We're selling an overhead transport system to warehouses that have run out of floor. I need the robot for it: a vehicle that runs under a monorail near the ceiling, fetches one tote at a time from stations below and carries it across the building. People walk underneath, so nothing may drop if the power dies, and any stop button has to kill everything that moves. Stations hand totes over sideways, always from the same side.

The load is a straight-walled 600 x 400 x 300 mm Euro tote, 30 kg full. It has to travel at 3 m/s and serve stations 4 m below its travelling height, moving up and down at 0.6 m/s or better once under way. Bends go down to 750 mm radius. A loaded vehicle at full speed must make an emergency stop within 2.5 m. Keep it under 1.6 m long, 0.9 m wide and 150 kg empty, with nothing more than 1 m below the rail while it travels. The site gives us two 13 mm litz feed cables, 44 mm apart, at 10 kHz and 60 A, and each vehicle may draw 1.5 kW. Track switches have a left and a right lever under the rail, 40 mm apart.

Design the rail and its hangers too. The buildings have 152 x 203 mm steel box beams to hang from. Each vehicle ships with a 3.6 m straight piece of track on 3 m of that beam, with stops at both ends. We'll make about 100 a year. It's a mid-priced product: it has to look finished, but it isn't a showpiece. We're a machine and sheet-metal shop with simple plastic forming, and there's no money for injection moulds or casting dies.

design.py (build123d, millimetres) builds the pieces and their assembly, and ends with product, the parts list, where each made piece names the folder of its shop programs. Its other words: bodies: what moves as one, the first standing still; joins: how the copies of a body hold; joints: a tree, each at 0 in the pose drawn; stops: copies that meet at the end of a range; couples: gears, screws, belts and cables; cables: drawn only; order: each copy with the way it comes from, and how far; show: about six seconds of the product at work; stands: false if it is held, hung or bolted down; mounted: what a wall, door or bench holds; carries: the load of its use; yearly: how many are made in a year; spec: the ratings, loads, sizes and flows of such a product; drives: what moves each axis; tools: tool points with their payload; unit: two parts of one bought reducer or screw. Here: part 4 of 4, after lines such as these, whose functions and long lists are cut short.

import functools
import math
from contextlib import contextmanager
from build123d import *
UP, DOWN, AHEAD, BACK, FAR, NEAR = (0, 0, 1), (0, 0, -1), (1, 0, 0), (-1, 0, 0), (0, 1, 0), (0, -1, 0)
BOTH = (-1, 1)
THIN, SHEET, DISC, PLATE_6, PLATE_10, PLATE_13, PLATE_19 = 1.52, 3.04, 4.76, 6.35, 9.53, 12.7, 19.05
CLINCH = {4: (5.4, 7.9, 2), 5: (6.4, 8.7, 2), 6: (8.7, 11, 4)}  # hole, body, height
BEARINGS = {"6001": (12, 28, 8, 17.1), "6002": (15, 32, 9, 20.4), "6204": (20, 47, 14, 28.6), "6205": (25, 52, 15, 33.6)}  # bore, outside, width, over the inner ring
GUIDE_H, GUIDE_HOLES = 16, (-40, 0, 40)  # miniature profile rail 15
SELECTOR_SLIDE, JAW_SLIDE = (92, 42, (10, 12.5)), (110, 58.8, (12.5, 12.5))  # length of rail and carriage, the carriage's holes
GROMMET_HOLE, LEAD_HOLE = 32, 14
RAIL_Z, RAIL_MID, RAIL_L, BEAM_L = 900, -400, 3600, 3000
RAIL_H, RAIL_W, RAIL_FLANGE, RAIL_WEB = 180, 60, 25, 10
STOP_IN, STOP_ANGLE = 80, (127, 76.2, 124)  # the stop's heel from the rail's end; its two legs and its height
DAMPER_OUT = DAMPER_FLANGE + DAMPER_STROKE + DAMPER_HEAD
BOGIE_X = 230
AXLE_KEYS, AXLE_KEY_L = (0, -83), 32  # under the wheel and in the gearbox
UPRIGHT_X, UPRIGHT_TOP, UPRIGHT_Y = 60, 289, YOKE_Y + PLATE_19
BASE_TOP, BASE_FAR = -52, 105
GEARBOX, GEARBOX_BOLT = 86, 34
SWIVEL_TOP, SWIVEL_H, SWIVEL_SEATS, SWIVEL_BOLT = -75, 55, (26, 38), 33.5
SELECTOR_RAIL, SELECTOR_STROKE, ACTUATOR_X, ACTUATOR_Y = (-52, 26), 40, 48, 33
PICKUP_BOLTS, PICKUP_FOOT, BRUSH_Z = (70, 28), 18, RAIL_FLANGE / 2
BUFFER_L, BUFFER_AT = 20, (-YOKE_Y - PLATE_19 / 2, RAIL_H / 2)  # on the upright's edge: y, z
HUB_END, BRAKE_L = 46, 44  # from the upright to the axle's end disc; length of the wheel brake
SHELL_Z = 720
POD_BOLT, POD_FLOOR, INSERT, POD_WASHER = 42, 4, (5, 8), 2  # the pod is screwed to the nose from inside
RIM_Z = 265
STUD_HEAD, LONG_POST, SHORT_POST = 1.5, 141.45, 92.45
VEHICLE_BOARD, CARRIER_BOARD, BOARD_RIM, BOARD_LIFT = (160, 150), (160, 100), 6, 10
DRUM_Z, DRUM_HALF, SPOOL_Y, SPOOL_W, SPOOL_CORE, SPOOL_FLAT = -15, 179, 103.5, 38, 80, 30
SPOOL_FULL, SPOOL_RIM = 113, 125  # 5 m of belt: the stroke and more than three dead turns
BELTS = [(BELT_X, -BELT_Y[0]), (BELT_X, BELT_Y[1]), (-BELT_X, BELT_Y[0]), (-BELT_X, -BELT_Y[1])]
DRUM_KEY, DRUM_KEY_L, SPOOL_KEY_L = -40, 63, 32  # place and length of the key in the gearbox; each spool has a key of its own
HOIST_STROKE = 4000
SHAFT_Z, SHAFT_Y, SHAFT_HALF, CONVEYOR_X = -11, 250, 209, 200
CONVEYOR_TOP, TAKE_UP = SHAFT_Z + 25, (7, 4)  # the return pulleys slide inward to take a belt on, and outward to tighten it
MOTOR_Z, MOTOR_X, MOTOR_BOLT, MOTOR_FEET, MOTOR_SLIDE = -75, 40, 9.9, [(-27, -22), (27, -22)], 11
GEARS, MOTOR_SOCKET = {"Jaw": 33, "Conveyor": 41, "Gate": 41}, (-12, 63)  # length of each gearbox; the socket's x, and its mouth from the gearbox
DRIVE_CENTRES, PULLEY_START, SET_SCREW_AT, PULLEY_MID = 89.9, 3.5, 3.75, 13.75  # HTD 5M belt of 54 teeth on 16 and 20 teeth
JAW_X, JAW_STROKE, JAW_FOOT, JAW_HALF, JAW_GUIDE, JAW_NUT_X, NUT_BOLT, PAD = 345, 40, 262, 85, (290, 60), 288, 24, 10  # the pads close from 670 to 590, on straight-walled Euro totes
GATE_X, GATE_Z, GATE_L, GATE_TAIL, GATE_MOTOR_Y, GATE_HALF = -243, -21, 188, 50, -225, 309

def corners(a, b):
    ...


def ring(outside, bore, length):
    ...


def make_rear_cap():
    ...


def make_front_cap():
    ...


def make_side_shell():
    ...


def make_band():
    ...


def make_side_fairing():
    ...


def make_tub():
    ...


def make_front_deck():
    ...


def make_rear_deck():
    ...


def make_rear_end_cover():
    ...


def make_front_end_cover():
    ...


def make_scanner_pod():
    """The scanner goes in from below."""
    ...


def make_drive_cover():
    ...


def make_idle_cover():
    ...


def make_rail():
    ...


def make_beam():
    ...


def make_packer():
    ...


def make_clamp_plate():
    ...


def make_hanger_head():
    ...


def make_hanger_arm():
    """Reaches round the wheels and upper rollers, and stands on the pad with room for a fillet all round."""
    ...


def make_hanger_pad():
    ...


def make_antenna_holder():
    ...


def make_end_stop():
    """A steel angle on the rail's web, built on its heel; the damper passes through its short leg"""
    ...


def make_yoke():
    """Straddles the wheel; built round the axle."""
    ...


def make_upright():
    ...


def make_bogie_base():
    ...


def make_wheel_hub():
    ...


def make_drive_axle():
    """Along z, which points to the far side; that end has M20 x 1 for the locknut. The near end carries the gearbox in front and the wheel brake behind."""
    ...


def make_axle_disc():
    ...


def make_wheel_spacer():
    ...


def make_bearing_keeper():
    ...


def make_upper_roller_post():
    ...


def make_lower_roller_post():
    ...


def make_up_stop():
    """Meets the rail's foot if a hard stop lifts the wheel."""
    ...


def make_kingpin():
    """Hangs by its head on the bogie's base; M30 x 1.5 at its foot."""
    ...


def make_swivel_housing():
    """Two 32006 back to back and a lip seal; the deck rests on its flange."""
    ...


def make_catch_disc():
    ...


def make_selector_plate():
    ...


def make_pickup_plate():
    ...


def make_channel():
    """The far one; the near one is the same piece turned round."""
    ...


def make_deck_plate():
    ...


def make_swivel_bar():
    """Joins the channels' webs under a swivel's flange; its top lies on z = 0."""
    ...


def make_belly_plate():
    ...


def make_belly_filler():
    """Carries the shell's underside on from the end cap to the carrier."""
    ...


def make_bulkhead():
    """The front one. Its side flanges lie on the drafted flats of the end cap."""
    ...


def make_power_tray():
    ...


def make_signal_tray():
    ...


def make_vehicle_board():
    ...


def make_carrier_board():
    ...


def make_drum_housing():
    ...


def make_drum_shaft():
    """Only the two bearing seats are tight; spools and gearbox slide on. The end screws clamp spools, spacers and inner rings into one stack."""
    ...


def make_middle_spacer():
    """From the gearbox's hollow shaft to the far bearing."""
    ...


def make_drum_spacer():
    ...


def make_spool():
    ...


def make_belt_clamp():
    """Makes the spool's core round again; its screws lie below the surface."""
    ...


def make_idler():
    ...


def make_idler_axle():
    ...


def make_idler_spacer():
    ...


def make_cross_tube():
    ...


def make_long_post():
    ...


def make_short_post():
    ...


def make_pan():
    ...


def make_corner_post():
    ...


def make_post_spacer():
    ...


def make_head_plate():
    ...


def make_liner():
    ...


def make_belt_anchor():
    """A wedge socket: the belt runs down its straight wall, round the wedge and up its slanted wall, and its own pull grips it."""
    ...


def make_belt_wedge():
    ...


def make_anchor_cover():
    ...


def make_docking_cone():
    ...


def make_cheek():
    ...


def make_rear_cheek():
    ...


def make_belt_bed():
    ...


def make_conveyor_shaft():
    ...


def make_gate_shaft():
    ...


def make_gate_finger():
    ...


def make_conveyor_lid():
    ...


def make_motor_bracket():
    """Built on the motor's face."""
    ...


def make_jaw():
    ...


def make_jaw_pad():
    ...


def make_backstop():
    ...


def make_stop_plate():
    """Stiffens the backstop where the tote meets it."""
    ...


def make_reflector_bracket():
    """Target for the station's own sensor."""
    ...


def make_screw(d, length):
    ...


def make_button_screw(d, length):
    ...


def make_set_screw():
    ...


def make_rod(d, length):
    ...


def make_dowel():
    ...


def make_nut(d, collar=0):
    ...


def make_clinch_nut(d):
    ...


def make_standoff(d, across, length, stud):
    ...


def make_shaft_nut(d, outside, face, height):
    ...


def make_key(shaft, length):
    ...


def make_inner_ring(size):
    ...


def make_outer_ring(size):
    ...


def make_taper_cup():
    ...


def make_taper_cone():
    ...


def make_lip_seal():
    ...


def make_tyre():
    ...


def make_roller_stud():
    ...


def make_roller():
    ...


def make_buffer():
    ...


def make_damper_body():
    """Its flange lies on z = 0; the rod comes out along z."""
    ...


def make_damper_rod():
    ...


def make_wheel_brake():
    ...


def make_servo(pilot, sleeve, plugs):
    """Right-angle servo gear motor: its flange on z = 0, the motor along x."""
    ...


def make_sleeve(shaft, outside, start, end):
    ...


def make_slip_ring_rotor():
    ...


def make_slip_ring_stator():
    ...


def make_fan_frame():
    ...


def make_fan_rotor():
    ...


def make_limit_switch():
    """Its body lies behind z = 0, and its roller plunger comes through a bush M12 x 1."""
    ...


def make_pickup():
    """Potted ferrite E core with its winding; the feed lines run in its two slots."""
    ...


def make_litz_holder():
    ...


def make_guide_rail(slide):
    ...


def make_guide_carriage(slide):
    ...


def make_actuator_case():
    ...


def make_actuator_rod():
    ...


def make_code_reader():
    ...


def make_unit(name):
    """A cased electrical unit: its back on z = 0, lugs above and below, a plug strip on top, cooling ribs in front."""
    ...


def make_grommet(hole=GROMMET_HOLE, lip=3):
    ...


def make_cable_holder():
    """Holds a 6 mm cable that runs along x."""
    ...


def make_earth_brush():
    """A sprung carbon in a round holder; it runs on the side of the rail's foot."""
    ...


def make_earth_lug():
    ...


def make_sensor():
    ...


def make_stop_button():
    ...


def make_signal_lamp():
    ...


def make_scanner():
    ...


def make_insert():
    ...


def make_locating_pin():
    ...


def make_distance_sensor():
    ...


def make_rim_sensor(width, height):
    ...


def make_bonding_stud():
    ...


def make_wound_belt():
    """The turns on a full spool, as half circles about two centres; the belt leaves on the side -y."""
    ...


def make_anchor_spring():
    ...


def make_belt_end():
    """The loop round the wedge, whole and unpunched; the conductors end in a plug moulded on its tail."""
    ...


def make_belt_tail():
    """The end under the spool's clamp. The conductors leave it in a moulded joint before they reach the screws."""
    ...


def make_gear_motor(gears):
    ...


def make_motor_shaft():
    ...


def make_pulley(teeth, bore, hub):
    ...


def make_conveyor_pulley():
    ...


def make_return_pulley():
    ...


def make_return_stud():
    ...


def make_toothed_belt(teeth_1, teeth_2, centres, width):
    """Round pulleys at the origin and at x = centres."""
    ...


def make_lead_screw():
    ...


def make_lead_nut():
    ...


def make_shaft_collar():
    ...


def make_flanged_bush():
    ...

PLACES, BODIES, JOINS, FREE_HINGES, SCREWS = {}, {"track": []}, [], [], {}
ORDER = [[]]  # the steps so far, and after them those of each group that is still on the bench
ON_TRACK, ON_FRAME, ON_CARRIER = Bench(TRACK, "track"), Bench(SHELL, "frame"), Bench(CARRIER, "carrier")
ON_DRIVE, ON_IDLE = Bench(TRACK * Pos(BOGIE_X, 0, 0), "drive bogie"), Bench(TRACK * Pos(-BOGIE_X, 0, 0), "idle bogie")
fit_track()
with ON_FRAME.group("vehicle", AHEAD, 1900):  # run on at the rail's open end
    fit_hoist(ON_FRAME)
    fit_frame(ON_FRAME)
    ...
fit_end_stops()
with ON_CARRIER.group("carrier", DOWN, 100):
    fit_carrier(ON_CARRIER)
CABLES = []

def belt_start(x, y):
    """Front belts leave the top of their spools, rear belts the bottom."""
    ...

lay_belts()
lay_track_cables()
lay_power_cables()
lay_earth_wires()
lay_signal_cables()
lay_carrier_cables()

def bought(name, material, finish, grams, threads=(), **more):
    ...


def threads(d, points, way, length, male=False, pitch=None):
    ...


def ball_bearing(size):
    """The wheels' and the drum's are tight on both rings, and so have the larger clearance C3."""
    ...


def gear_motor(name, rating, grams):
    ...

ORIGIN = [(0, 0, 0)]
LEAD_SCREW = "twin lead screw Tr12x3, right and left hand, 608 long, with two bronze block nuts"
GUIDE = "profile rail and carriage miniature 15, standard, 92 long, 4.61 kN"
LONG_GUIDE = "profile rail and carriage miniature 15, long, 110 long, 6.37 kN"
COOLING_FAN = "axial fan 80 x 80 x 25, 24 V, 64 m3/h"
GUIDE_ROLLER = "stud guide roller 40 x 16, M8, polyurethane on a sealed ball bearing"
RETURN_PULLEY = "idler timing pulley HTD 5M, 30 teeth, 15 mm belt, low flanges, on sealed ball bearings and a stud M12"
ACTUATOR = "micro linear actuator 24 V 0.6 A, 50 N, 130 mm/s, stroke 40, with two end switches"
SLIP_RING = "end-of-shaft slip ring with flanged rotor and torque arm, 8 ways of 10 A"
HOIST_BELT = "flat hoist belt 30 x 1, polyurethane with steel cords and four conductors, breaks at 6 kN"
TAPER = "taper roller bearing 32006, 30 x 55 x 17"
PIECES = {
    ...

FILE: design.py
    "Fan rotor": bought(COOLING_FAN, "PBT-GF30", "black plastic", 26),
    **gear_motor("Jaw", "410 rpm, 0.48 N m", 370),
    **gear_motor("Conveyor", "75 rpm, 2.4 N m", 400),
    **gear_motor("Gate", "60 rpm, 3 N m", 400),
    "Actuator case": bought(ACTUATOR, "aluminium", "black plastic", 70),
    "Actuator rod": bought(ACTUATOR, "steel", "steel", 30, threads(4, [(0, -SELECTOR_STROKE / 2 - ACTUATOR_Y, GUIDE_H)], DOWN, 9)),
    "Lead screw": bought(LEAD_SCREW, "steel C45", "steel", 440),
    "Right lead nut": bought(LEAD_SCREW, "bronze", "brass", 280),
    "Left lead nut": bought(LEAD_SCREW, "bronze", "brass", 280),
    "Guide rail": bought(GUIDE, "bearing steel", "ground steel", 97),
    "Guide carriage": bought(GUIDE, "bearing steel", "ground steel", 59, threads(3, [(x, y, GUIDE_H) for x, y in corners(*SELECTOR_SLIDE[2])], DOWN, 5.5)),
    "Jaw rail": bought(LONG_GUIDE, "bearing steel", "ground steel", 116),
    "Jaw carriage": bought(LONG_GUIDE, "bearing steel", "ground steel", 92, threads(3, [(x, y, GUIDE_H) for x, y in corners(*JAW_SLIDE[2])], DOWN, 5.5)),
    "Roller stud": bought(GUIDE_ROLLER, "steel", "steel", 28, threads(8, ORIGIN, DOWN, 12, True)),
    "Roller": bought(GUIDE_ROLLER, "polyurethane on steel", "#c9a24a plastic", 45),
    "Tyre": bought("press-on tyre 125 x 40, bore 100, polyurethane 92 Shore A on a steel band", "polyurethane on steel", "#c9a24a plastic", 420),
    "Buffer": bought("rubber buffer 30 x 20, one stud M8", "rubber on steel", "black rubber", 30, threads(8, ORIGIN, DOWN, 13, True)),
    "Taper cup": bought(TAPER, "bearing steel 100Cr6", "ground steel", 56),
    "Taper cone": bought(TAPER, "bearing steel 100Cr6", "ground steel", 115),
    "Lip seal": bought("shaft seal 35 x 55 x 7, NBR", "rubber NBR", "black rubber", 15),
    "Kingpin nut": bought("self-locking shaft nut KM6, M30 x 1.5", "steel", "steel", 43, threads(30, ORIGIN, UP, 7, pitch=1.5)),
    "Axle nut": bought("self-locking shaft nut KM4, M20 x 1", "steel", "steel", 19, threads(20, ORIGIN, UP, 6, pitch=1)),
    "Axle key": bought("parallel key DIN 6885 A 6 x 6 x 32", "steel C45", "steel", 9),
    "Drum key": bought("parallel key DIN 6885 A 8 x 7 x 63", "steel C45", "steel", 27),
    "Spool key": bought("parallel key DIN 6885 A 8 x 7 x 32", "steel C45", "steel", 13),
    "Flanged bush": bought("polymer two-bolt flange bearing, bore 12", "acetal", "grey plastic", 7),
    "Shaft collar": bought("bearing shaft collar, bore 12, set screw M4", "steel", "blackened steel", 23, threads(4, [(6, 0, 6.5)], AHEAD, 5)),
    "Motor pulley": bought("timing pulley HTD 5M, 16 teeth, 9 mm belt, bore 8", "aluminium 6061", "aluminium", 18, threads(4, [(4, 0, SET_SCREW_AT)], AHEAD, 5)),
    "Driven pulley": bought("timing pulley HTD 5M, 20 teeth, 9 mm belt, bore 12", "aluminium 6061", "aluminium", 26, threads(4, [(6, 0, SET_SCREW_AT)], AHEAD, 5)),
    "Conveyor pulley": bought("timing pulley HTD 5M, 30 teeth, 15 mm belt, bore 12, low flanges", "aluminium 6061", "aluminium", 92, threads(4, [(6, 0, 9)], AHEAD, 6)),
    "Return pulley": bought(RETURN_PULLEY, "aluminium 6061", "aluminium", 100),
    "Return stud": bought(RETURN_PULLEY, "steel", "steel", 95, threads(12, ORIGIN, DOWN, 24, True)),
    "Drive belt": bought("timing belt round-tooth 5 mm, 9 wide, endless, 270 long, 54 teeth", "rubber", "black rubber", 10, flexible=True),
    "Conveyor belt": bought("timing belt round-tooth 5 mm, 15 wide, endless, 1150 long, 230 teeth", "rubber", "black rubber", 68, flexible=True),
    "Wound belt": bought(HOIST_BELT, "polyurethane", "white plastic", 230, flexible=True),
    "Anchor spring": bought("elastomer spring ISO 10069, 20 x 8.5 x 40, 70 Shore A", "rubber CR", "black rubber", 14),
    "Belt end": bought("looped end of the flat hoist belt 30 x 1, with a moulded four-pole plug", "polyurethane", "white plastic", 14),
    "Belt tail": bought("drum end of the flat hoist belt 30 x 1, with a moulded pigtail and four-pole plug", "polyurethane", "white plastic", 5),
    "Slip ring stator": bought(SLIP_RING, "aluminium", "black paint", 220),
    "Slip ring rotor": bought(SLIP_RING, "steel", "steel", 220),
    "Pickup": bought("inductive power pickup, potted ferrite E core, 750 W, 10 kHz", "ferrite, copper and resin", "black plastic", 3400, threads(6, [(x, BASE_FAR, z) for x, z in corners(*PICKUP_BOLTS)], NEAR, 13)),
    "Pickup regulator": bought("pickup regulator, power supply 300 V 1500 W, fused", "aluminium", "aluminium", 3200),
    "Capacitor module": bought("DC link capacitor module 8.2 mF 400 V, with bleeder", "aluminium", "aluminium", 1300),
    "Contactor": bought("DC contactor 450 V 20 A, two poles, coil 24 V", "plastic", "grey plastic", 350),
    "Servo drive": bought("servo drive 300 V 750 W, 13 A peak, safe torque off, fault contact", "aluminium", "dark grey paint", 1100),
    "Braking resistor": bought("braking resistor 100 ohm 200 W in an aluminium case, with thermal switch", "aluminium", "aluminium", 350),
    "Converter": bought("power supply 300 V DC to 24 V 240 W, buffered, fused", "aluminium", "aluminium", 1100),
    "Radio": bought("wireless LAN client 24 V 4 W with built-in antenna and remote stop contact", "plastic", "grey plastic", 250),
    "Code reader": bought("barcode position reader 24 V 3 W", "zinc", "dark grey paint", 220),
    "Scanner": bought("laser obstacle scanner 24 V 4 W, dome 104, fields ahead and below, with a stop contact", "plastic", "#1c1e20 plastic", 300),
    "Distance sensor": bought("optical distance sensor 24 V 3 W, 10 m", "plastic", "black plastic", 420, threads(5, [(x * 25, 0, 0) for x in BOTH], UP, 11)),
    "Data link": bought("optical data link 24 V 1 W, 8 bit", "plastic", "#3a3a48 plastic", 45),
    "Station sensor": bought("retro-reflective light sensor 24 V", "plastic", "grey plastic", 40),
    "Sensor": bought("flat light sensor 24 V, PNP, with background suppression, taught between 5 and 150 mm", "plastic", "black plastic", 8),
    "Stop button": bought("emergency stop button 22 mm, head 40, two break contacts, 24 V 3 A", "plastic", "red plastic", 55, threads(22, ORIGIN, DOWN, 18, True, 1)),
    "Signal lamp": bought("flush LED signal lamp 22 mm, 24 V, red", "plastic", "#8a1c1c plastic", 18, threads(22, ORIGIN, DOWN, 14, True, 1)),
    "Panel nut": bought("panel ring nut M22 x 1", "plastic", "black plastic", 2, threads(22, ORIGIN, UP, 5, pitch=1)),
    "Limit switch": bought("roller plunger limit switch, bush M12 x 1, positive-opening break contact, 24 V 3 A", "zinc", "dark grey paint", 60, threads(12, ORIGIN, UP, 11, True, 1)),
    "Switch nut": bought("panel ring nut M12 x 1", "brass", "zinc steel", 5, threads(12, ORIGIN, UP, 4, pitch=1)),
    "Locating pin": bought("locating pin 8 x 14 with tapered nose, stud M6", "steel", "steel", 7, threads(6, ORIGIN, DOWN, 10, True)),
    "Rubber washer": bought("rubber washer 4.3 x 12 x 2, EPDM 80 Shore A", "rubber EPDM", "black rubber", 0.3),
    "Grommet": bought("rubber grommet for a 32 hole in 3 mm sheet", "rubber", "black rubber", 4),
    "Cable holder": bought("self-adhesive cable clamp for 6 mm, on a stand-off", "PA6", "black plastic", 2),
    "Small grommet": bought("rubber grommet for a 14 hole in 3 mm sheet", "rubber", "black rubber", 1),
    "Earth brush": bought("sprung carbon earthing brush in a 16 mm holder, travel 15, M5", "brass and carbon", "brass", 70, threads(5, ORIGIN, UP, 11)),
    "Earth lug": bought("toothed ring terminal M5 for a 6 mm2 earth wire", "copper", "zinc steel", 4),
    "Litz holder": bought("support clip for two 13 mm litz feed cables", "PA6", "black plastic", 32),
    "Bonding stud": bought("bonding stud M6 x 12, perforated head 38", "steel", "zinc steel", 14, threads(6, [(0, 0, STUD_HEAD)], UP, 12, True)),
    "Standoff M5": bought("hexagon standoff M5 x 30, male and female", "steel", "zinc steel", 12, threads(5, ORIGIN, DOWN, 8, True) + threads(5, [(0, 0, 30)], DOWN, 11)),
    "Standoff M3": bought("hexagon standoff M3 x 10, male and female", "brass", "brass", 2, threads(3, ORIGIN, DOWN, 4, True) + threads(3, [(0, 0, BOARD_LIFT)], DOWN, 6.6)),
    "Washer M8": bought("penny washer M8, 8.4 x 40 x 2", "steel", "zinc steel", 19),
    "Large washer M8": bought("large washer ISO 7093 M8, 8.4 x 24 x 2", "steel", "zinc steel", 6),
    "Washer M6": bought("large washer ISO 7093 M6, 6.4 x 18 x 1.6", "steel", "zinc steel", 3),
    **{f"{part} ring {size}": ball_bearing(size) for size in BEARINGS for part in ("Inner", "Outer")},
    **{f"Clinch nut M{d}": {"bought": f"CLINCH M{d}"} for d in CLINCH},
    "Hanger rod": {"bought": "ROD M12x360"}, "Levelling stud": {"bought": "ROD M12x190"}, "Anchor stud": {"bought": "ROD M8x75"},
    "Nut M12": {"bought": "ISO4032 M12"}, "Lock nut M8": {"bought": "ISO7040 M8"}, "Dowel": {"bought": "ISO2338 6x24"}, "Set screw": {"bought": "ISO4026 M4x5"}, "Insert": {"bought": "INSERT M4x8"},
    **SCREWS}


def placed(piece, part):
    return [place * part for place in PLACES[piece]]


if __name__ == "__main__":
    assembly = Compound(children=[
        *placed("Front cap", make_front_cap()),  # Front cap
        *placed("Rear cap", make_rear_cap()),  # Rear cap
        *placed("Side shell", make_side_shell()),  # Side shell
        *placed("Side fairing", make_side_fairing()),  # Side fairing
        *placed("Tub", make_tub()),  # Tub
        *placed("Front deck", make_front_deck()),  # Front deck
        *placed("Rear deck", make_rear_deck()),  # Rear deck
        *placed("Front end cover", make_front_end_cover()),  # Front end cover
        *placed("Rear end cover", make_rear_end_cover()),  # Rear end cover
        *placed("Belly filler", make_belly_filler()),  # Belly filler
        *placed("Band", make_band()),  # Band
        *placed("Scanner pod", make_scanner_pod()),  # Scanner pod
        *placed("Rail", make_rail()),  # Rail
        *placed("Beam", make_beam()),  # Beam
        *placed("Packer", make_packer()),  # Packer
        *placed("Clamp plate", make_clamp_plate()),  # Clamp plate
        *placed("Hanger head", make_hanger_head()),  # Hanger head
        *placed("Hanger arm", make_hanger_arm()),  # Hanger arm
        *placed("Hanger pad", make_hanger_pad()),  # Hanger pad
        *placed("Catch disc", make_catch_disc()),  # Catch disc
        *placed("Axle disc", make_axle_disc()),  # Axle disc
        *placed("Belt anchor", make_belt_anchor()),  # Belt anchor
        *placed("Yoke", make_yoke()),  # Yoke
        *placed("Upright", make_upright()),  # Upright
        *placed("Bogie base", make_bogie_base()),  # Bogie base
        *placed("Wheel hub", make_wheel_hub()),  # Wheel hub
        *placed("Upper roller post", make_upper_roller_post()),  # Upper roller post
        *placed("Lower roller post", make_lower_roller_post()),  # Lower roller post
        *placed("Swivel housing", make_swivel_housing()),  # Swivel housing
        *placed("Selector plate", make_selector_plate()),  # Selector plate
        *placed("Pickup plate", make_pickup_plate()),  # Pickup plate
        *placed("Deck plate", make_deck_plate()),  # Deck plate
        *placed("Swivel bar", make_swivel_bar()),  # Swivel bar
        *placed("Drum housing", make_drum_housing()),  # Drum housing
        *placed("Spool", make_spool()),  # Spool
        *placed("Idler", make_idler()),  # Idler
        *placed("Idler spacer", make_idler_spacer()),  # Idler spacer
        *placed("Cross tube", make_cross_tube()),  # Cross tube
        *placed("Long post", make_long_post()),  # Long post
        *placed("Short post", make_short_post()),  # Short post
        *placed("Corner post", make_corner_post()),  # Corner post
        *placed("Post spacer", make_post_spacer()),  # Post spacer
        *placed("Head plate", make_head_plate()),  # Head plate
        *placed("Cheek", make_cheek()),  # Cheek
        *placed("Gate finger", make_gate_finger()),  # Gate finger
        *placed("Antenna holder", make_antenna_holder()),  # Antenna holder
        *placed("End stop", make_end_stop()),  # End stop
        *placed("Reflector bracket", make_reflector_bracket()),  # Reflector bracket
        *placed("Belly plate", make_belly_plate()),  # Belly plate
        *placed("Pan", make_pan()),  # Pan
        *placed("Conveyor lid", make_conveyor_lid()),  # Conveyor lid
        *placed("Motor bracket", make_motor_bracket()),  # Motor bracket
        *placed("Bulkhead", make_bulkhead()),  # Bulkhead
        *placed("Power tray", make_power_tray()),  # Power tray
        *placed("Signal tray", make_signal_tray()),  # Signal tray
        *placed("Drive cover", make_drive_cover()),  # Drive cover
        *placed("Idle cover", make_idle_cover()),  # Idle cover
        *placed("Channel", make_channel()),  # Channel
        *placed("Liner", make_liner()),  # Liner
        *placed("Drive axle", make_drive_axle()),  # Drive axle
        *placed("Kingpin", make_kingpin()),  # Kingpin
        *placed("Gate shaft", make_gate_shaft()),  # Gate shaft
        *placed("Drum shaft", make_drum_shaft()),  # Drum shaft
        *placed("Idler axle", make_idler_axle()),  # Idler axle
        *placed("Conveyor shaft", make_conveyor_shaft()),  # Conveyor shaft
        *placed("Wheel spacer", make_wheel_spacer()),  # Wheel spacer
        *placed("Drum spacer", make_drum_spacer()),  # Drum spacer
        *placed("Middle spacer", make_middle_spacer()),  # Middle spacer
        *placed("Jaw", make_jaw()),  # Jaw
        *placed("Belt clamp", make_belt_clamp()),  # Belt clamp
        *placed("Bearing keeper", make_bearing_keeper()),  # Bearing keeper
        *placed("Docking cone", make_docking_cone()),  # Docking cone
        *placed("Belt bed", make_belt_bed()),  # Belt bed
        *placed("Jaw pad", make_jaw_pad()),  # Jaw pad
        *placed("Rear cheek", make_rear_cheek()),  # Rear cheek
        *placed("Belt wedge", make_belt_wedge()),  # Belt wedge
        *placed("Anchor cover", make_anchor_cover()),  # Anchor cover
        *placed("Up-stop", make_up_stop()),  # Up-stop
        *placed("Backstop", make_backstop()),  # Backstop
        *placed("Stop plate", make_stop_plate()),  # Stop plate
        *placed("Vehicle board", make_vehicle_board()),  # Vehicle board
        *placed("Carrier board", make_carrier_board()),  # Carrier board
        *placed("Travel motor", make_servo(42, 30, NEAR)),  # Travel motor
        *placed("Travel sleeve", make_sleeve(20, 30, -SHEET, GEARBOX + 1)),  # Travel sleeve
        *placed("Hoist motor", make_servo(52, 33.5, UP)),  # Hoist motor
        *placed("Hoist sleeve", make_sleeve(25, 33.5, -SHEET, GEARBOX + 1)),  # Hoist sleeve
        *placed("Wheel brake", make_wheel_brake()),  # Wheel brake
        *placed("Wheel brake hub", make_sleeve(20, 30, -SHEET, HUB_END)),  # Wheel brake hub
        *placed("Damper body", make_damper_body()),  # Damper body
        *placed("Damper rod", make_damper_rod()),  # Damper rod
        *placed("Fan frame", make_fan_frame()),  # Fan frame
        *placed("Fan rotor", make_fan_rotor()),  # Fan rotor
        *placed("Jaw motor", make_gear_motor(GEARS["Jaw"])),  # Jaw motor
        *placed("Jaw motor shaft", make_motor_shaft()),  # Jaw motor shaft
        *placed("Conveyor motor", make_gear_motor(GEARS["Conveyor"])),  # Conveyor motor
        *placed("Conveyor motor shaft", make_motor_shaft()),  # Conveyor motor shaft
        *placed("Gate motor", make_gear_motor(GEARS["Gate"])),  # Gate motor
        *placed("Gate motor shaft", make_motor_shaft()),  # Gate motor shaft
        *placed("Actuator case", make_actuator_case()),  # Actuator case
        *placed("Actuator rod", make_actuator_rod()),  # Actuator rod
        *placed("Lead screw", make_lead_screw()),  # Lead screw
        *placed("Right lead nut", make_lead_nut()),  # Right lead nut
        *placed("Left lead nut", make_lead_nut()),  # Left lead nut
        *placed("Guide rail", make_guide_rail(SELECTOR_SLIDE)),  # Guide rail
        *placed("Guide carriage", make_guide_carriage(SELECTOR_SLIDE)),  # Guide carriage
        *placed("Jaw rail", make_guide_rail(JAW_SLIDE)),  # Jaw rail
        *placed("Jaw carriage", make_guide_carriage(JAW_SLIDE)),  # Jaw carriage
        *placed("Roller stud", make_roller_stud()),  # Roller stud
        *placed("Roller", make_roller()),  # Roller
        *placed("Tyre", make_tyre()),  # Tyre
        *placed("Buffer", make_buffer()),  # Buffer
        *placed("Taper cup", make_taper_cup()),  # Taper cup
        *placed("Taper cone", make_taper_cone()),  # Taper cone
        *placed("Lip seal", make_lip_seal()),  # Lip seal
        *placed("Kingpin nut", make_shaft_nut(30, 45, 38, 7)),  # Kingpin nut
        *placed("Axle nut", make_shaft_nut(20, 32, 26, 6)),  # Axle nut
        *placed("Axle key", make_key(20, AXLE_KEY_L)),  # Axle key
        *placed("Drum key", make_key(25, DRUM_KEY_L)),  # Drum key
        *placed("Spool key", make_key(25, SPOOL_KEY_L)),  # Spool key
        *placed("Flanged bush", make_flanged_bush()),  # Flanged bush
        *placed("Shaft collar", make_shaft_collar()),  # Shaft collar
        *placed("Motor pulley", make_pulley(16, 8, 18)),  # Motor pulley
        *placed("Driven pulley", make_pulley(20, 12, 22)),  # Driven pulley
        *placed("Conveyor pulley", make_conveyor_pulley()),  # Conveyor pulley
        *placed("Return pulley", make_return_pulley()),  # Return pulley
        *placed("Return stud", make_return_stud()),  # Return stud
        *placed("Drive belt", make_toothed_belt(16, 20, DRIVE_CENTRES, 9)),  # Drive belt
        *placed("Conveyor belt", make_toothed_belt(30, 30, 2 * SHAFT_Y, 15)),  # Conveyor belt
        *placed("Wound belt", make_wound_belt()),  # Wound belt
        *placed("Anchor spring", make_anchor_spring()),  # Anchor spring
        *placed("Belt end", make_belt_end()),  # Belt end
        *placed("Belt tail", make_belt_tail()),  # Belt tail
        *placed("Slip ring stator", make_slip_ring_stator()),  # Slip ring stator
        *placed("Slip ring rotor", make_slip_ring_rotor()),  # Slip ring rotor
        *placed("Pickup", make_pickup()),  # Pickup
        *placed("Pickup regulator", make_unit("Pickup regulator")),  # Pickup regulator
        *placed("Capacitor module", make_unit("Capacitor module")),  # Capacitor module
        *placed("Contactor", make_unit("Contactor")),  # Contactor
        *placed("Servo drive", make_unit("Servo drive")),  # Servo drive
        *placed("Braking resistor", make_unit("Braking resistor")),  # Braking resistor
        *placed("Converter", make_unit("Converter")),  # Converter
        *placed("Radio", make_unit("Radio")),  # Radio
        *placed("Code reader", make_code_reader()),  # Code reader
        *placed("Scanner", make_scanner()),  # Scanner
        *placed("Distance sensor", make_distance_sensor()),  # Distance sensor
        *placed("Data link", make_rim_sensor(42, 46)),  # Data link
        *placed("Station sensor", make_rim_sensor(32, 76)),  # Station sensor
        *placed("Sensor", make_sensor()),  # Sensor
        *placed("Stop button", make_stop_button()),  # Stop button
        *placed("Signal lamp", make_signal_lamp()),  # Signal lamp
        *placed("Panel nut", make_shaft_nut(22, 30, 29, 5)),  # Panel nut
        *placed("Limit switch", make_limit_switch()),  # Limit switch
        *placed("Switch nut", make_shaft_nut(12, 19, 18, 4)),  # Switch nut
        *placed("Locating pin", make_locating_pin()),  # Locating pin
        *placed("Rubber washer", ring(12, 4.3, POD_WASHER)),  # Rubber washer
        *placed("Insert", make_insert()),  # Insert
        *placed("Grommet", make_grommet()),  # Grommet
        *placed("Cable holder", make_cable_holder()),  # Cable holder
        *placed("Small grommet", make_grommet(LEAD_HOLE, 1.5)),  # Small grommet
        *placed("Earth brush", make_earth_brush()),  # Earth brush
        *placed("Earth lug", make_earth_lug()),  # Earth lug
        *placed("Litz holder", make_litz_holder()),  # Litz holder
        *placed("Bonding stud", make_bonding_stud()),  # Bonding stud
        *placed("Standoff M5", make_standoff(5, 8, 30, 8)),  # Standoff M5
        *placed("Standoff M3", make_standoff(3, 5.5, BOARD_LIFT, 4)),  # Standoff M3
        *placed("Washer M8", ring(40, 8.4, 2)),  # Washer M8
        *placed("Large washer M8", ring(24, 8.4, 2)),  # Large washer M8
        *placed("Washer M6", ring(18, 6.4, 1.6)),  # Washer M6
        *placed("Inner ring 6001", make_inner_ring("6001")),  # Inner ring 6001
        *placed("Outer ring 6001", make_outer_ring("6001")),  # Outer ring 6001
        *placed("Inner ring 6002", make_inner_ring("6002")),  # Inner ring 6002
        *placed("Outer ring 6002", make_outer_ring("6002")),  # Outer ring 6002
        *placed("Inner ring 6204", make_inner_ring("6204")),  # Inner ring 6204
        *placed("Outer ring 6204", make_outer_ring("6204")),  # Outer ring 6204
        *placed("Inner ring 6205", make_inner_ring("6205")),  # Inner ring 6205
        *placed("Outer ring 6205", make_outer_ring("6205")),  # Outer ring 6205
        *placed("Clinch nut M4", make_clinch_nut(4)),  # Clinch nut M4
        *placed("Clinch nut M5", make_clinch_nut(5)),  # Clinch nut M5
        *placed("Clinch nut M6", make_clinch_nut(6)),  # Clinch nut M6
        *placed("Hanger rod", make_rod(12, 360)),  # Hanger rod
        *placed("Levelling stud", make_rod(12, 190)),  # Levelling stud
        *placed("Anchor stud", make_rod(8, 75)),  # Anchor stud
        *placed("Nut M12", make_nut(12)),  # Nut M12
        *placed("Lock nut M8", make_nut(8, 2.4)),  # Lock nut M8
        *placed("Dowel", make_dowel()),  # Dowel
        *placed("Set screw", make_set_screw()),  # Set screw
        *placed("Screw M5x16", make_screw(5, 16)),  # Screw M5x16
        *placed("Screw M8x25", make_screw(8, 25)),  # Screw M8x25
        *placed("Button screw M5x12", make_button_screw(5, 12)),  # Button screw M5x12
        *placed("Button screw M5x10", make_button_screw(5, 10)),  # Button screw M5x10
        *placed("Screw M6x25", make_screw(6, 25)),  # Screw M6x25
        *placed("Screw M3x10", make_screw(3, 10)),  # Screw M3x10
        *placed("Screw M6x90", make_screw(6, 90)),  # Screw M6x90
        *placed("Screw M6x30", make_screw(6, 30)),  # Screw M6x30
        *placed("Screw M6x20", make_screw(6, 20)),  # Screw M6x20
        *placed("Button screw M4x12", make_button_screw(4, 12)),  # Button screw M4x12
        *placed("Button screw M8x20", make_button_screw(8, 20)),  # Button screw M8x20
        *placed("Button screw M6x16", make_button_screw(6, 16)),  # Button screw M6x16
        *placed("Screw M6x16", make_screw(6, 16)),  # Screw M6x16
        *placed("Screw M8x16", make_screw(8, 16)),  # Screw M8x16
        *placed("Screw M8x75", make_screw(8, 75)),  # Screw M8x75
        *placed("Screw M3x12", make_screw(3, 12)),  # Screw M3x12
        *placed("Screw M4x10", make_screw(4, 10)),  # Screw M4x10
        *placed("Screw M3x14", make_screw(3, 14)),  # Screw M3x14
        *placed("Screw M4x16", make_screw(4, 16)),  # Screw M4x16
        *placed("Screw M8x35", make_screw(8, 35)),  # Screw M8x35
        *placed("Screw M8x20", make_screw(8, 20)),  # Screw M8x20
        *placed("Screw M5x12", make_screw(5, 12)),  # Screw M5x12
        *placed("Screw M6x12", make_screw(6, 12)),  # Screw M6x12
        *placed("Screw M5x8", make_screw(5, 8)),  # Screw M5x8
        *placed("Screw M3x6", make_screw(3, 6)),  # Screw M3x6
        *placed("Button screw M4x10", make_button_screw(4, 10)),  # Button screw M4x10
        *placed("Screw M4x35", make_screw(4, 35)),  # Screw M4x35
        *placed("Screw M3x8", make_screw(3, 8)),  # Screw M3x8
        *placed("Screw M5x45", make_screw(5, 45)),  # Screw M5x45
        *placed("Screw M4x12", make_screw(4, 12)),  # Screw M4x12
        *placed("Button screw M8x30", make_button_screw(8, 30)),  # Button screw M8x30
        *placed("Screw M8x30", make_screw(8, 30)),  # Screw M8x30
        *placed("Button screw M8x25", make_button_screw(8, 25)),  # Button screw M8x25
        *placed("Button screw M6x12", make_button_screw(6, 12)),  # Button screw M6x12
    ])

VEHICLE_HALF = BOGIE_X + UPRIGHT_X + BUFFER_L
TRAVEL = [RAIL_MID + end * (RAIL_L / 2 - STOP_IN - PLATE_13 - DAMPER_OUT - VEHICLE_HALF) for end in BOTH]  # to the dampers' heads; their stroke lies beyond it
SPOOL_PAID_OUT = math.sqrt(SPOOL_FULL ** 2 - 4 * HOIST_STROKE / math.pi)  # with belt 1 thick
BELT_PER_DEGREE = math.pi * (SPOOL_PAID_OUT + SPOOL_FULL) / 720  # the winding shrinks as it pays out
product = {
    "name": "Overhead monorail tote carrier",
    "yearly": 100,
    "pieces": PIECES,
    "bodies": BODIES,
    "joins": JOINS,

    "joints": [
        # The vehicle rolls on two wheels and sixteen guide rollers round a whole route
        {"name": "travel", "type": "slide", "on": "track", "moves": "frame", "at": [0, 0, RAIL_Z + RAIL_H / 2], "axis": AHEAD, "range": TRAVEL},
        {"name": "front swivel", "type": "hinge", "on": "frame", "moves": "drive bogie", "at": [BOGIE_X, 0, RAIL_Z + SWIVEL_TOP - 32], "axis": UP, "range": [-20, 20]},
        {"name": "rear swivel", "type": "hinge", "on": "frame", "moves": "idle bogie", "at": [-BOGIE_X, 0, RAIL_Z + SWIVEL_TOP - 32], "axis": UP, "range": [-20, 20]},
        # A selector's roller trips the left or the right lever of a track switch
        *[{"name": f"{name} selector", "type": "slide", "on": bogie.body, "moves": f"{name} selector", "at": bogie.point((*SELECTOR_RAIL, BASE_TOP + 6)), "axis": FAR, "range": [0, SELECTOR_STROKE]}
          for name, bogie in (("drive", ON_DRIVE), ("idle", ON_IDLE))],
        {"name": "drum", "type": "hinge", "on": "frame", "moves": "drum", "at": [0, 0, SHELL_Z + DRUM_Z], "axis": FAR, "range": [0, HOIST_STROKE / BELT_PER_DEGREE]},
        {"name": "hoist", "type": "cord", "on": "frame", "moves": "carrier", "at": ON_FRAME.point(belt_start(*BELTS[0])), "axis": DOWN, "range": [0, HOIST_STROKE]},
        *[{"name": name, "type": "slide", "on": "carrier", "moves": name, "at": [end * JAW_NUT_X, 0, RIM_Z + MOTOR_Z], "axis": [-end, 0, 0], "range": [0, JAW_STROKE]}
          for name, end in (("front jaw", 1), ("rear jaw", -1))],
        {"name": "gate", "type": "hinge", "on": "carrier", "moves": "gate", "at": [GATE_X, 0, RIM_Z + GATE_Z], "axis": FAR, "range": [0, 90]},
        *FREE_HINGES],
    "stops": [{"joint": "travel", "at": TRAVEL[1], "between": ["Buffer-1", "Damper rod-1"]}, {"joint": "travel", "at": TRAVEL[0], "between": ["Buffer-2", "Damper rod-2"]}],
    "couples": [
        {"follows": "drive wheel", "drive": "travel", "between": ["Tyre-1", "Rail-1"], "friction": True},
        {"follows": "idle wheel", "drive": "travel", "between": ["Tyre-2", "Rail-1"], "friction": True},
        {"follows": "hoist", "drive": "drum", "ratio": BELT_PER_DEGREE, "drum": "Wound belt-1"},
        {"follows": "jaw screw", "drive": "front jaw", "ratio": 120, "between": ["Lead screw-1", "Right lead nut-1"], "unit": True},
        {"follows": "rear jaw", "drive": "jaw screw", "ratio": 1 / 120, "between": ["Left lead nut-1", "Lead screw-1"], "unit": True},
        {"follows": "jaw motor", "drive": "jaw screw", "between": ["Motor pulley-1", "Driven pulley-2"], "belt": "Drive belt-1"},
        {"follows": "conveyor motor", "drive": "conveyor", "between": ["Motor pulley-2", "Driven pulley-1"], "belt": "Drive belt-2"},
        {"follows": "front return", "drive": "conveyor", "between": ["Return pulley-1", "Conveyor pulley-1"], "belt": "Conveyor belt-2"},
        {"follows": "rear return", "drive": "conveyor", "between": ["Return pulley-2", "Conveyor pulley-2"], "belt": "Conveyor belt-1"},
        {"follows": "gate motor", "drive": "gate", "between": ["Motor pulley-3", "Driven pulley-3"], "belt": "Drive belt-3"}],
    "drives": [
        # Speeding up loads the driven front wheel; slowing loads the rear one, so a hard stop is made on both brakes: 133 + 240 N, 2.0 m from 3 m/s, at a friction of 0.34. It backs up only at a creep
        {"joint": "travel", "by": ["Travel motor-1", "Travel sleeve-1"], "rated": 215, "peak": 640, "speed": 3000, "brake": True},  # 2.4 N m x 6 x 0.94 on a 125 wheel
        {"joint": "drum", "by": ["Hoist motor-1", "Hoist sleeve-1"], "rated": 44, "peak": 110, "speed": 900, "brake": True},  # 2.4 N m x 20 x 0.92; 0.69 to 0.89 m/s; carrier and tote ask 37 on full spools, the brake holds 120
        *[{"joint": f"{name} selector", "by": [f"Actuator case-{k}", f"Actuator rod-{k}"], "rated": 50, "peak": 75, "speed": 130} for k, name in ((1, "drive"), (2, "idle"))],
        {"joint": "front jaw", "by": ["Jaw motor-1", "Jaw motor shaft-1"], "rated": 230, "peak": 300, "speed": 16},  # on each jaw: 0.6 N m on two Tr12x3 at 37%; one jaw alone centres a tote with 460
        {"joint": "conveyor", "by": ["Conveyor motor-1", "Conveyor motor shaft-1"], "rated": 2.8, "peak": 3.7, "speed": 360},  # 0.15 m/s; a full tote asks 2.3 on the beds
        {"joint": "gate", "by": ["Gate motor-1", "Gate motor shaft-1"], "rated": 3, "peak": 3.7, "speed": 180}],
    "tools": [{"on": "Conveyor lid-1", "at": [0, 0, RIM_Z + CONVEYOR_TOP], "payload_kg": 30}],
    "carries": [{"on": ["Belt bed-1", "Belt bed-2"], "newtons": 300}],
    # Supply rails
    #   feed line  10 kHz, 60 A   the site's inverter -> two litz cables on the rail -> two pickups -> pickup regulator
    #   300 V      5 A            regulator -> capacitor module -> contactor -> both servo drives (13 A peak, 1.5 mm2) and braking resistor; capacitor module -> converter
    #                             travel and hoist never run together; the module gives 130 J down to 240 V, and the hardest start asks 105 J over the regulator's 1500 W
    #   24 V       10 A           converter -> vehicle board: a 4 A fuse for controller, sensors, fan and stop loops; force-guided relays K1 and K2 in series for all that moves
    #   RUN        24 V, 4 A      K1, K2 -> fuse -> contactor, three brakes, the drives' safe torque off, both selector bridges
    #   FEED       24 V, 5 A      K1, K2 -> fuse -> slip ring -> conductors in the far front belt, with the bus -> carrier board
    #   earth                     the site's earth wire -> rail, left bare -> a brush on each bogie -> deck and both channels -> the stud of each tray -> the units' cases, and the motors by their cables
    # Stop loops, hard-wired: either one cuts all seven drives and lets the brakes fall. A break contact of each relay is read back before a restart
    #   K1   first contacts of the stop buttons on deck and carrier (by the far rear belt), rear limit switch, the resistor's thermal switch, the hoist drive's fault contact
    #   K2   second contacts of both stop buttons, front limit switch, scanner, the site's stop by radio, the travel drive's fault contact
    #   the leads of bare contacts end in latching JST XA plugs, which no load has: four ways for the deck's button, five for the carrier's, two for limit and thermal switches
    # Loads and inputs
    #   travel motor, hoist motor    front and rear servo drive; an orange cable for power and brake, a green one for the encoder
    #   motor brakes                 outputs BRAKE_T and BRAKE_H of the vehicle board, by the control cables, in series with each drive's own brake relay
    #   wheel brake, contactor       outputs BRAKE_T and COIL of the vehicle board
    #   selectors                    two bridges of the vehicle board, with their end switches in the same cable
    #   reader, scanner, radio, fan  24 V from the vehicle board, the first three with RS-485; while the hoist lowers, the scanner watches the space under the carrier
    #   home and belt-break sensors  inputs of the vehicle board; the hoist drive senses slack belts by its torque, and creeps over the last 300 at each end
    #   jaw, conveyor, gate motors   three bridges of the carrier board, 2 A each
    #   jaw, gate, tote, station and distance sensors, data link, lamps   inputs, bus and lamp output of the carrier board
    "cables": CABLES,
    "order": ORDER[0],
    "show": [
        {"move": {"travel": -1100, "drive selector": SELECTOR_STROKE, "idle selector": SELECTOR_STROKE}, "seconds": 1.2},
        {"move": {"drum": 900, "gate": 90}, "seconds": 1},
        {"move": {"conveyor": 340}, "seconds": 1},
        {"move": {"gate": 0, "front jaw": JAW_STROKE}, "seconds": 2.5},
        {"move": {"drum": 0}, "seconds": 1},
        {"move": {"travel": 0, "drive selector": 0, "idle selector": 0}, "seconds": 1.2}],
    "stands": False,
    "mounted": ["Beam-1"],
    "spec": {"grams": 282000, "volts": 300, "watts": 1500},  # an estimate: 122 kg of vehicle and 160 kg of beam, hangers and rail
}
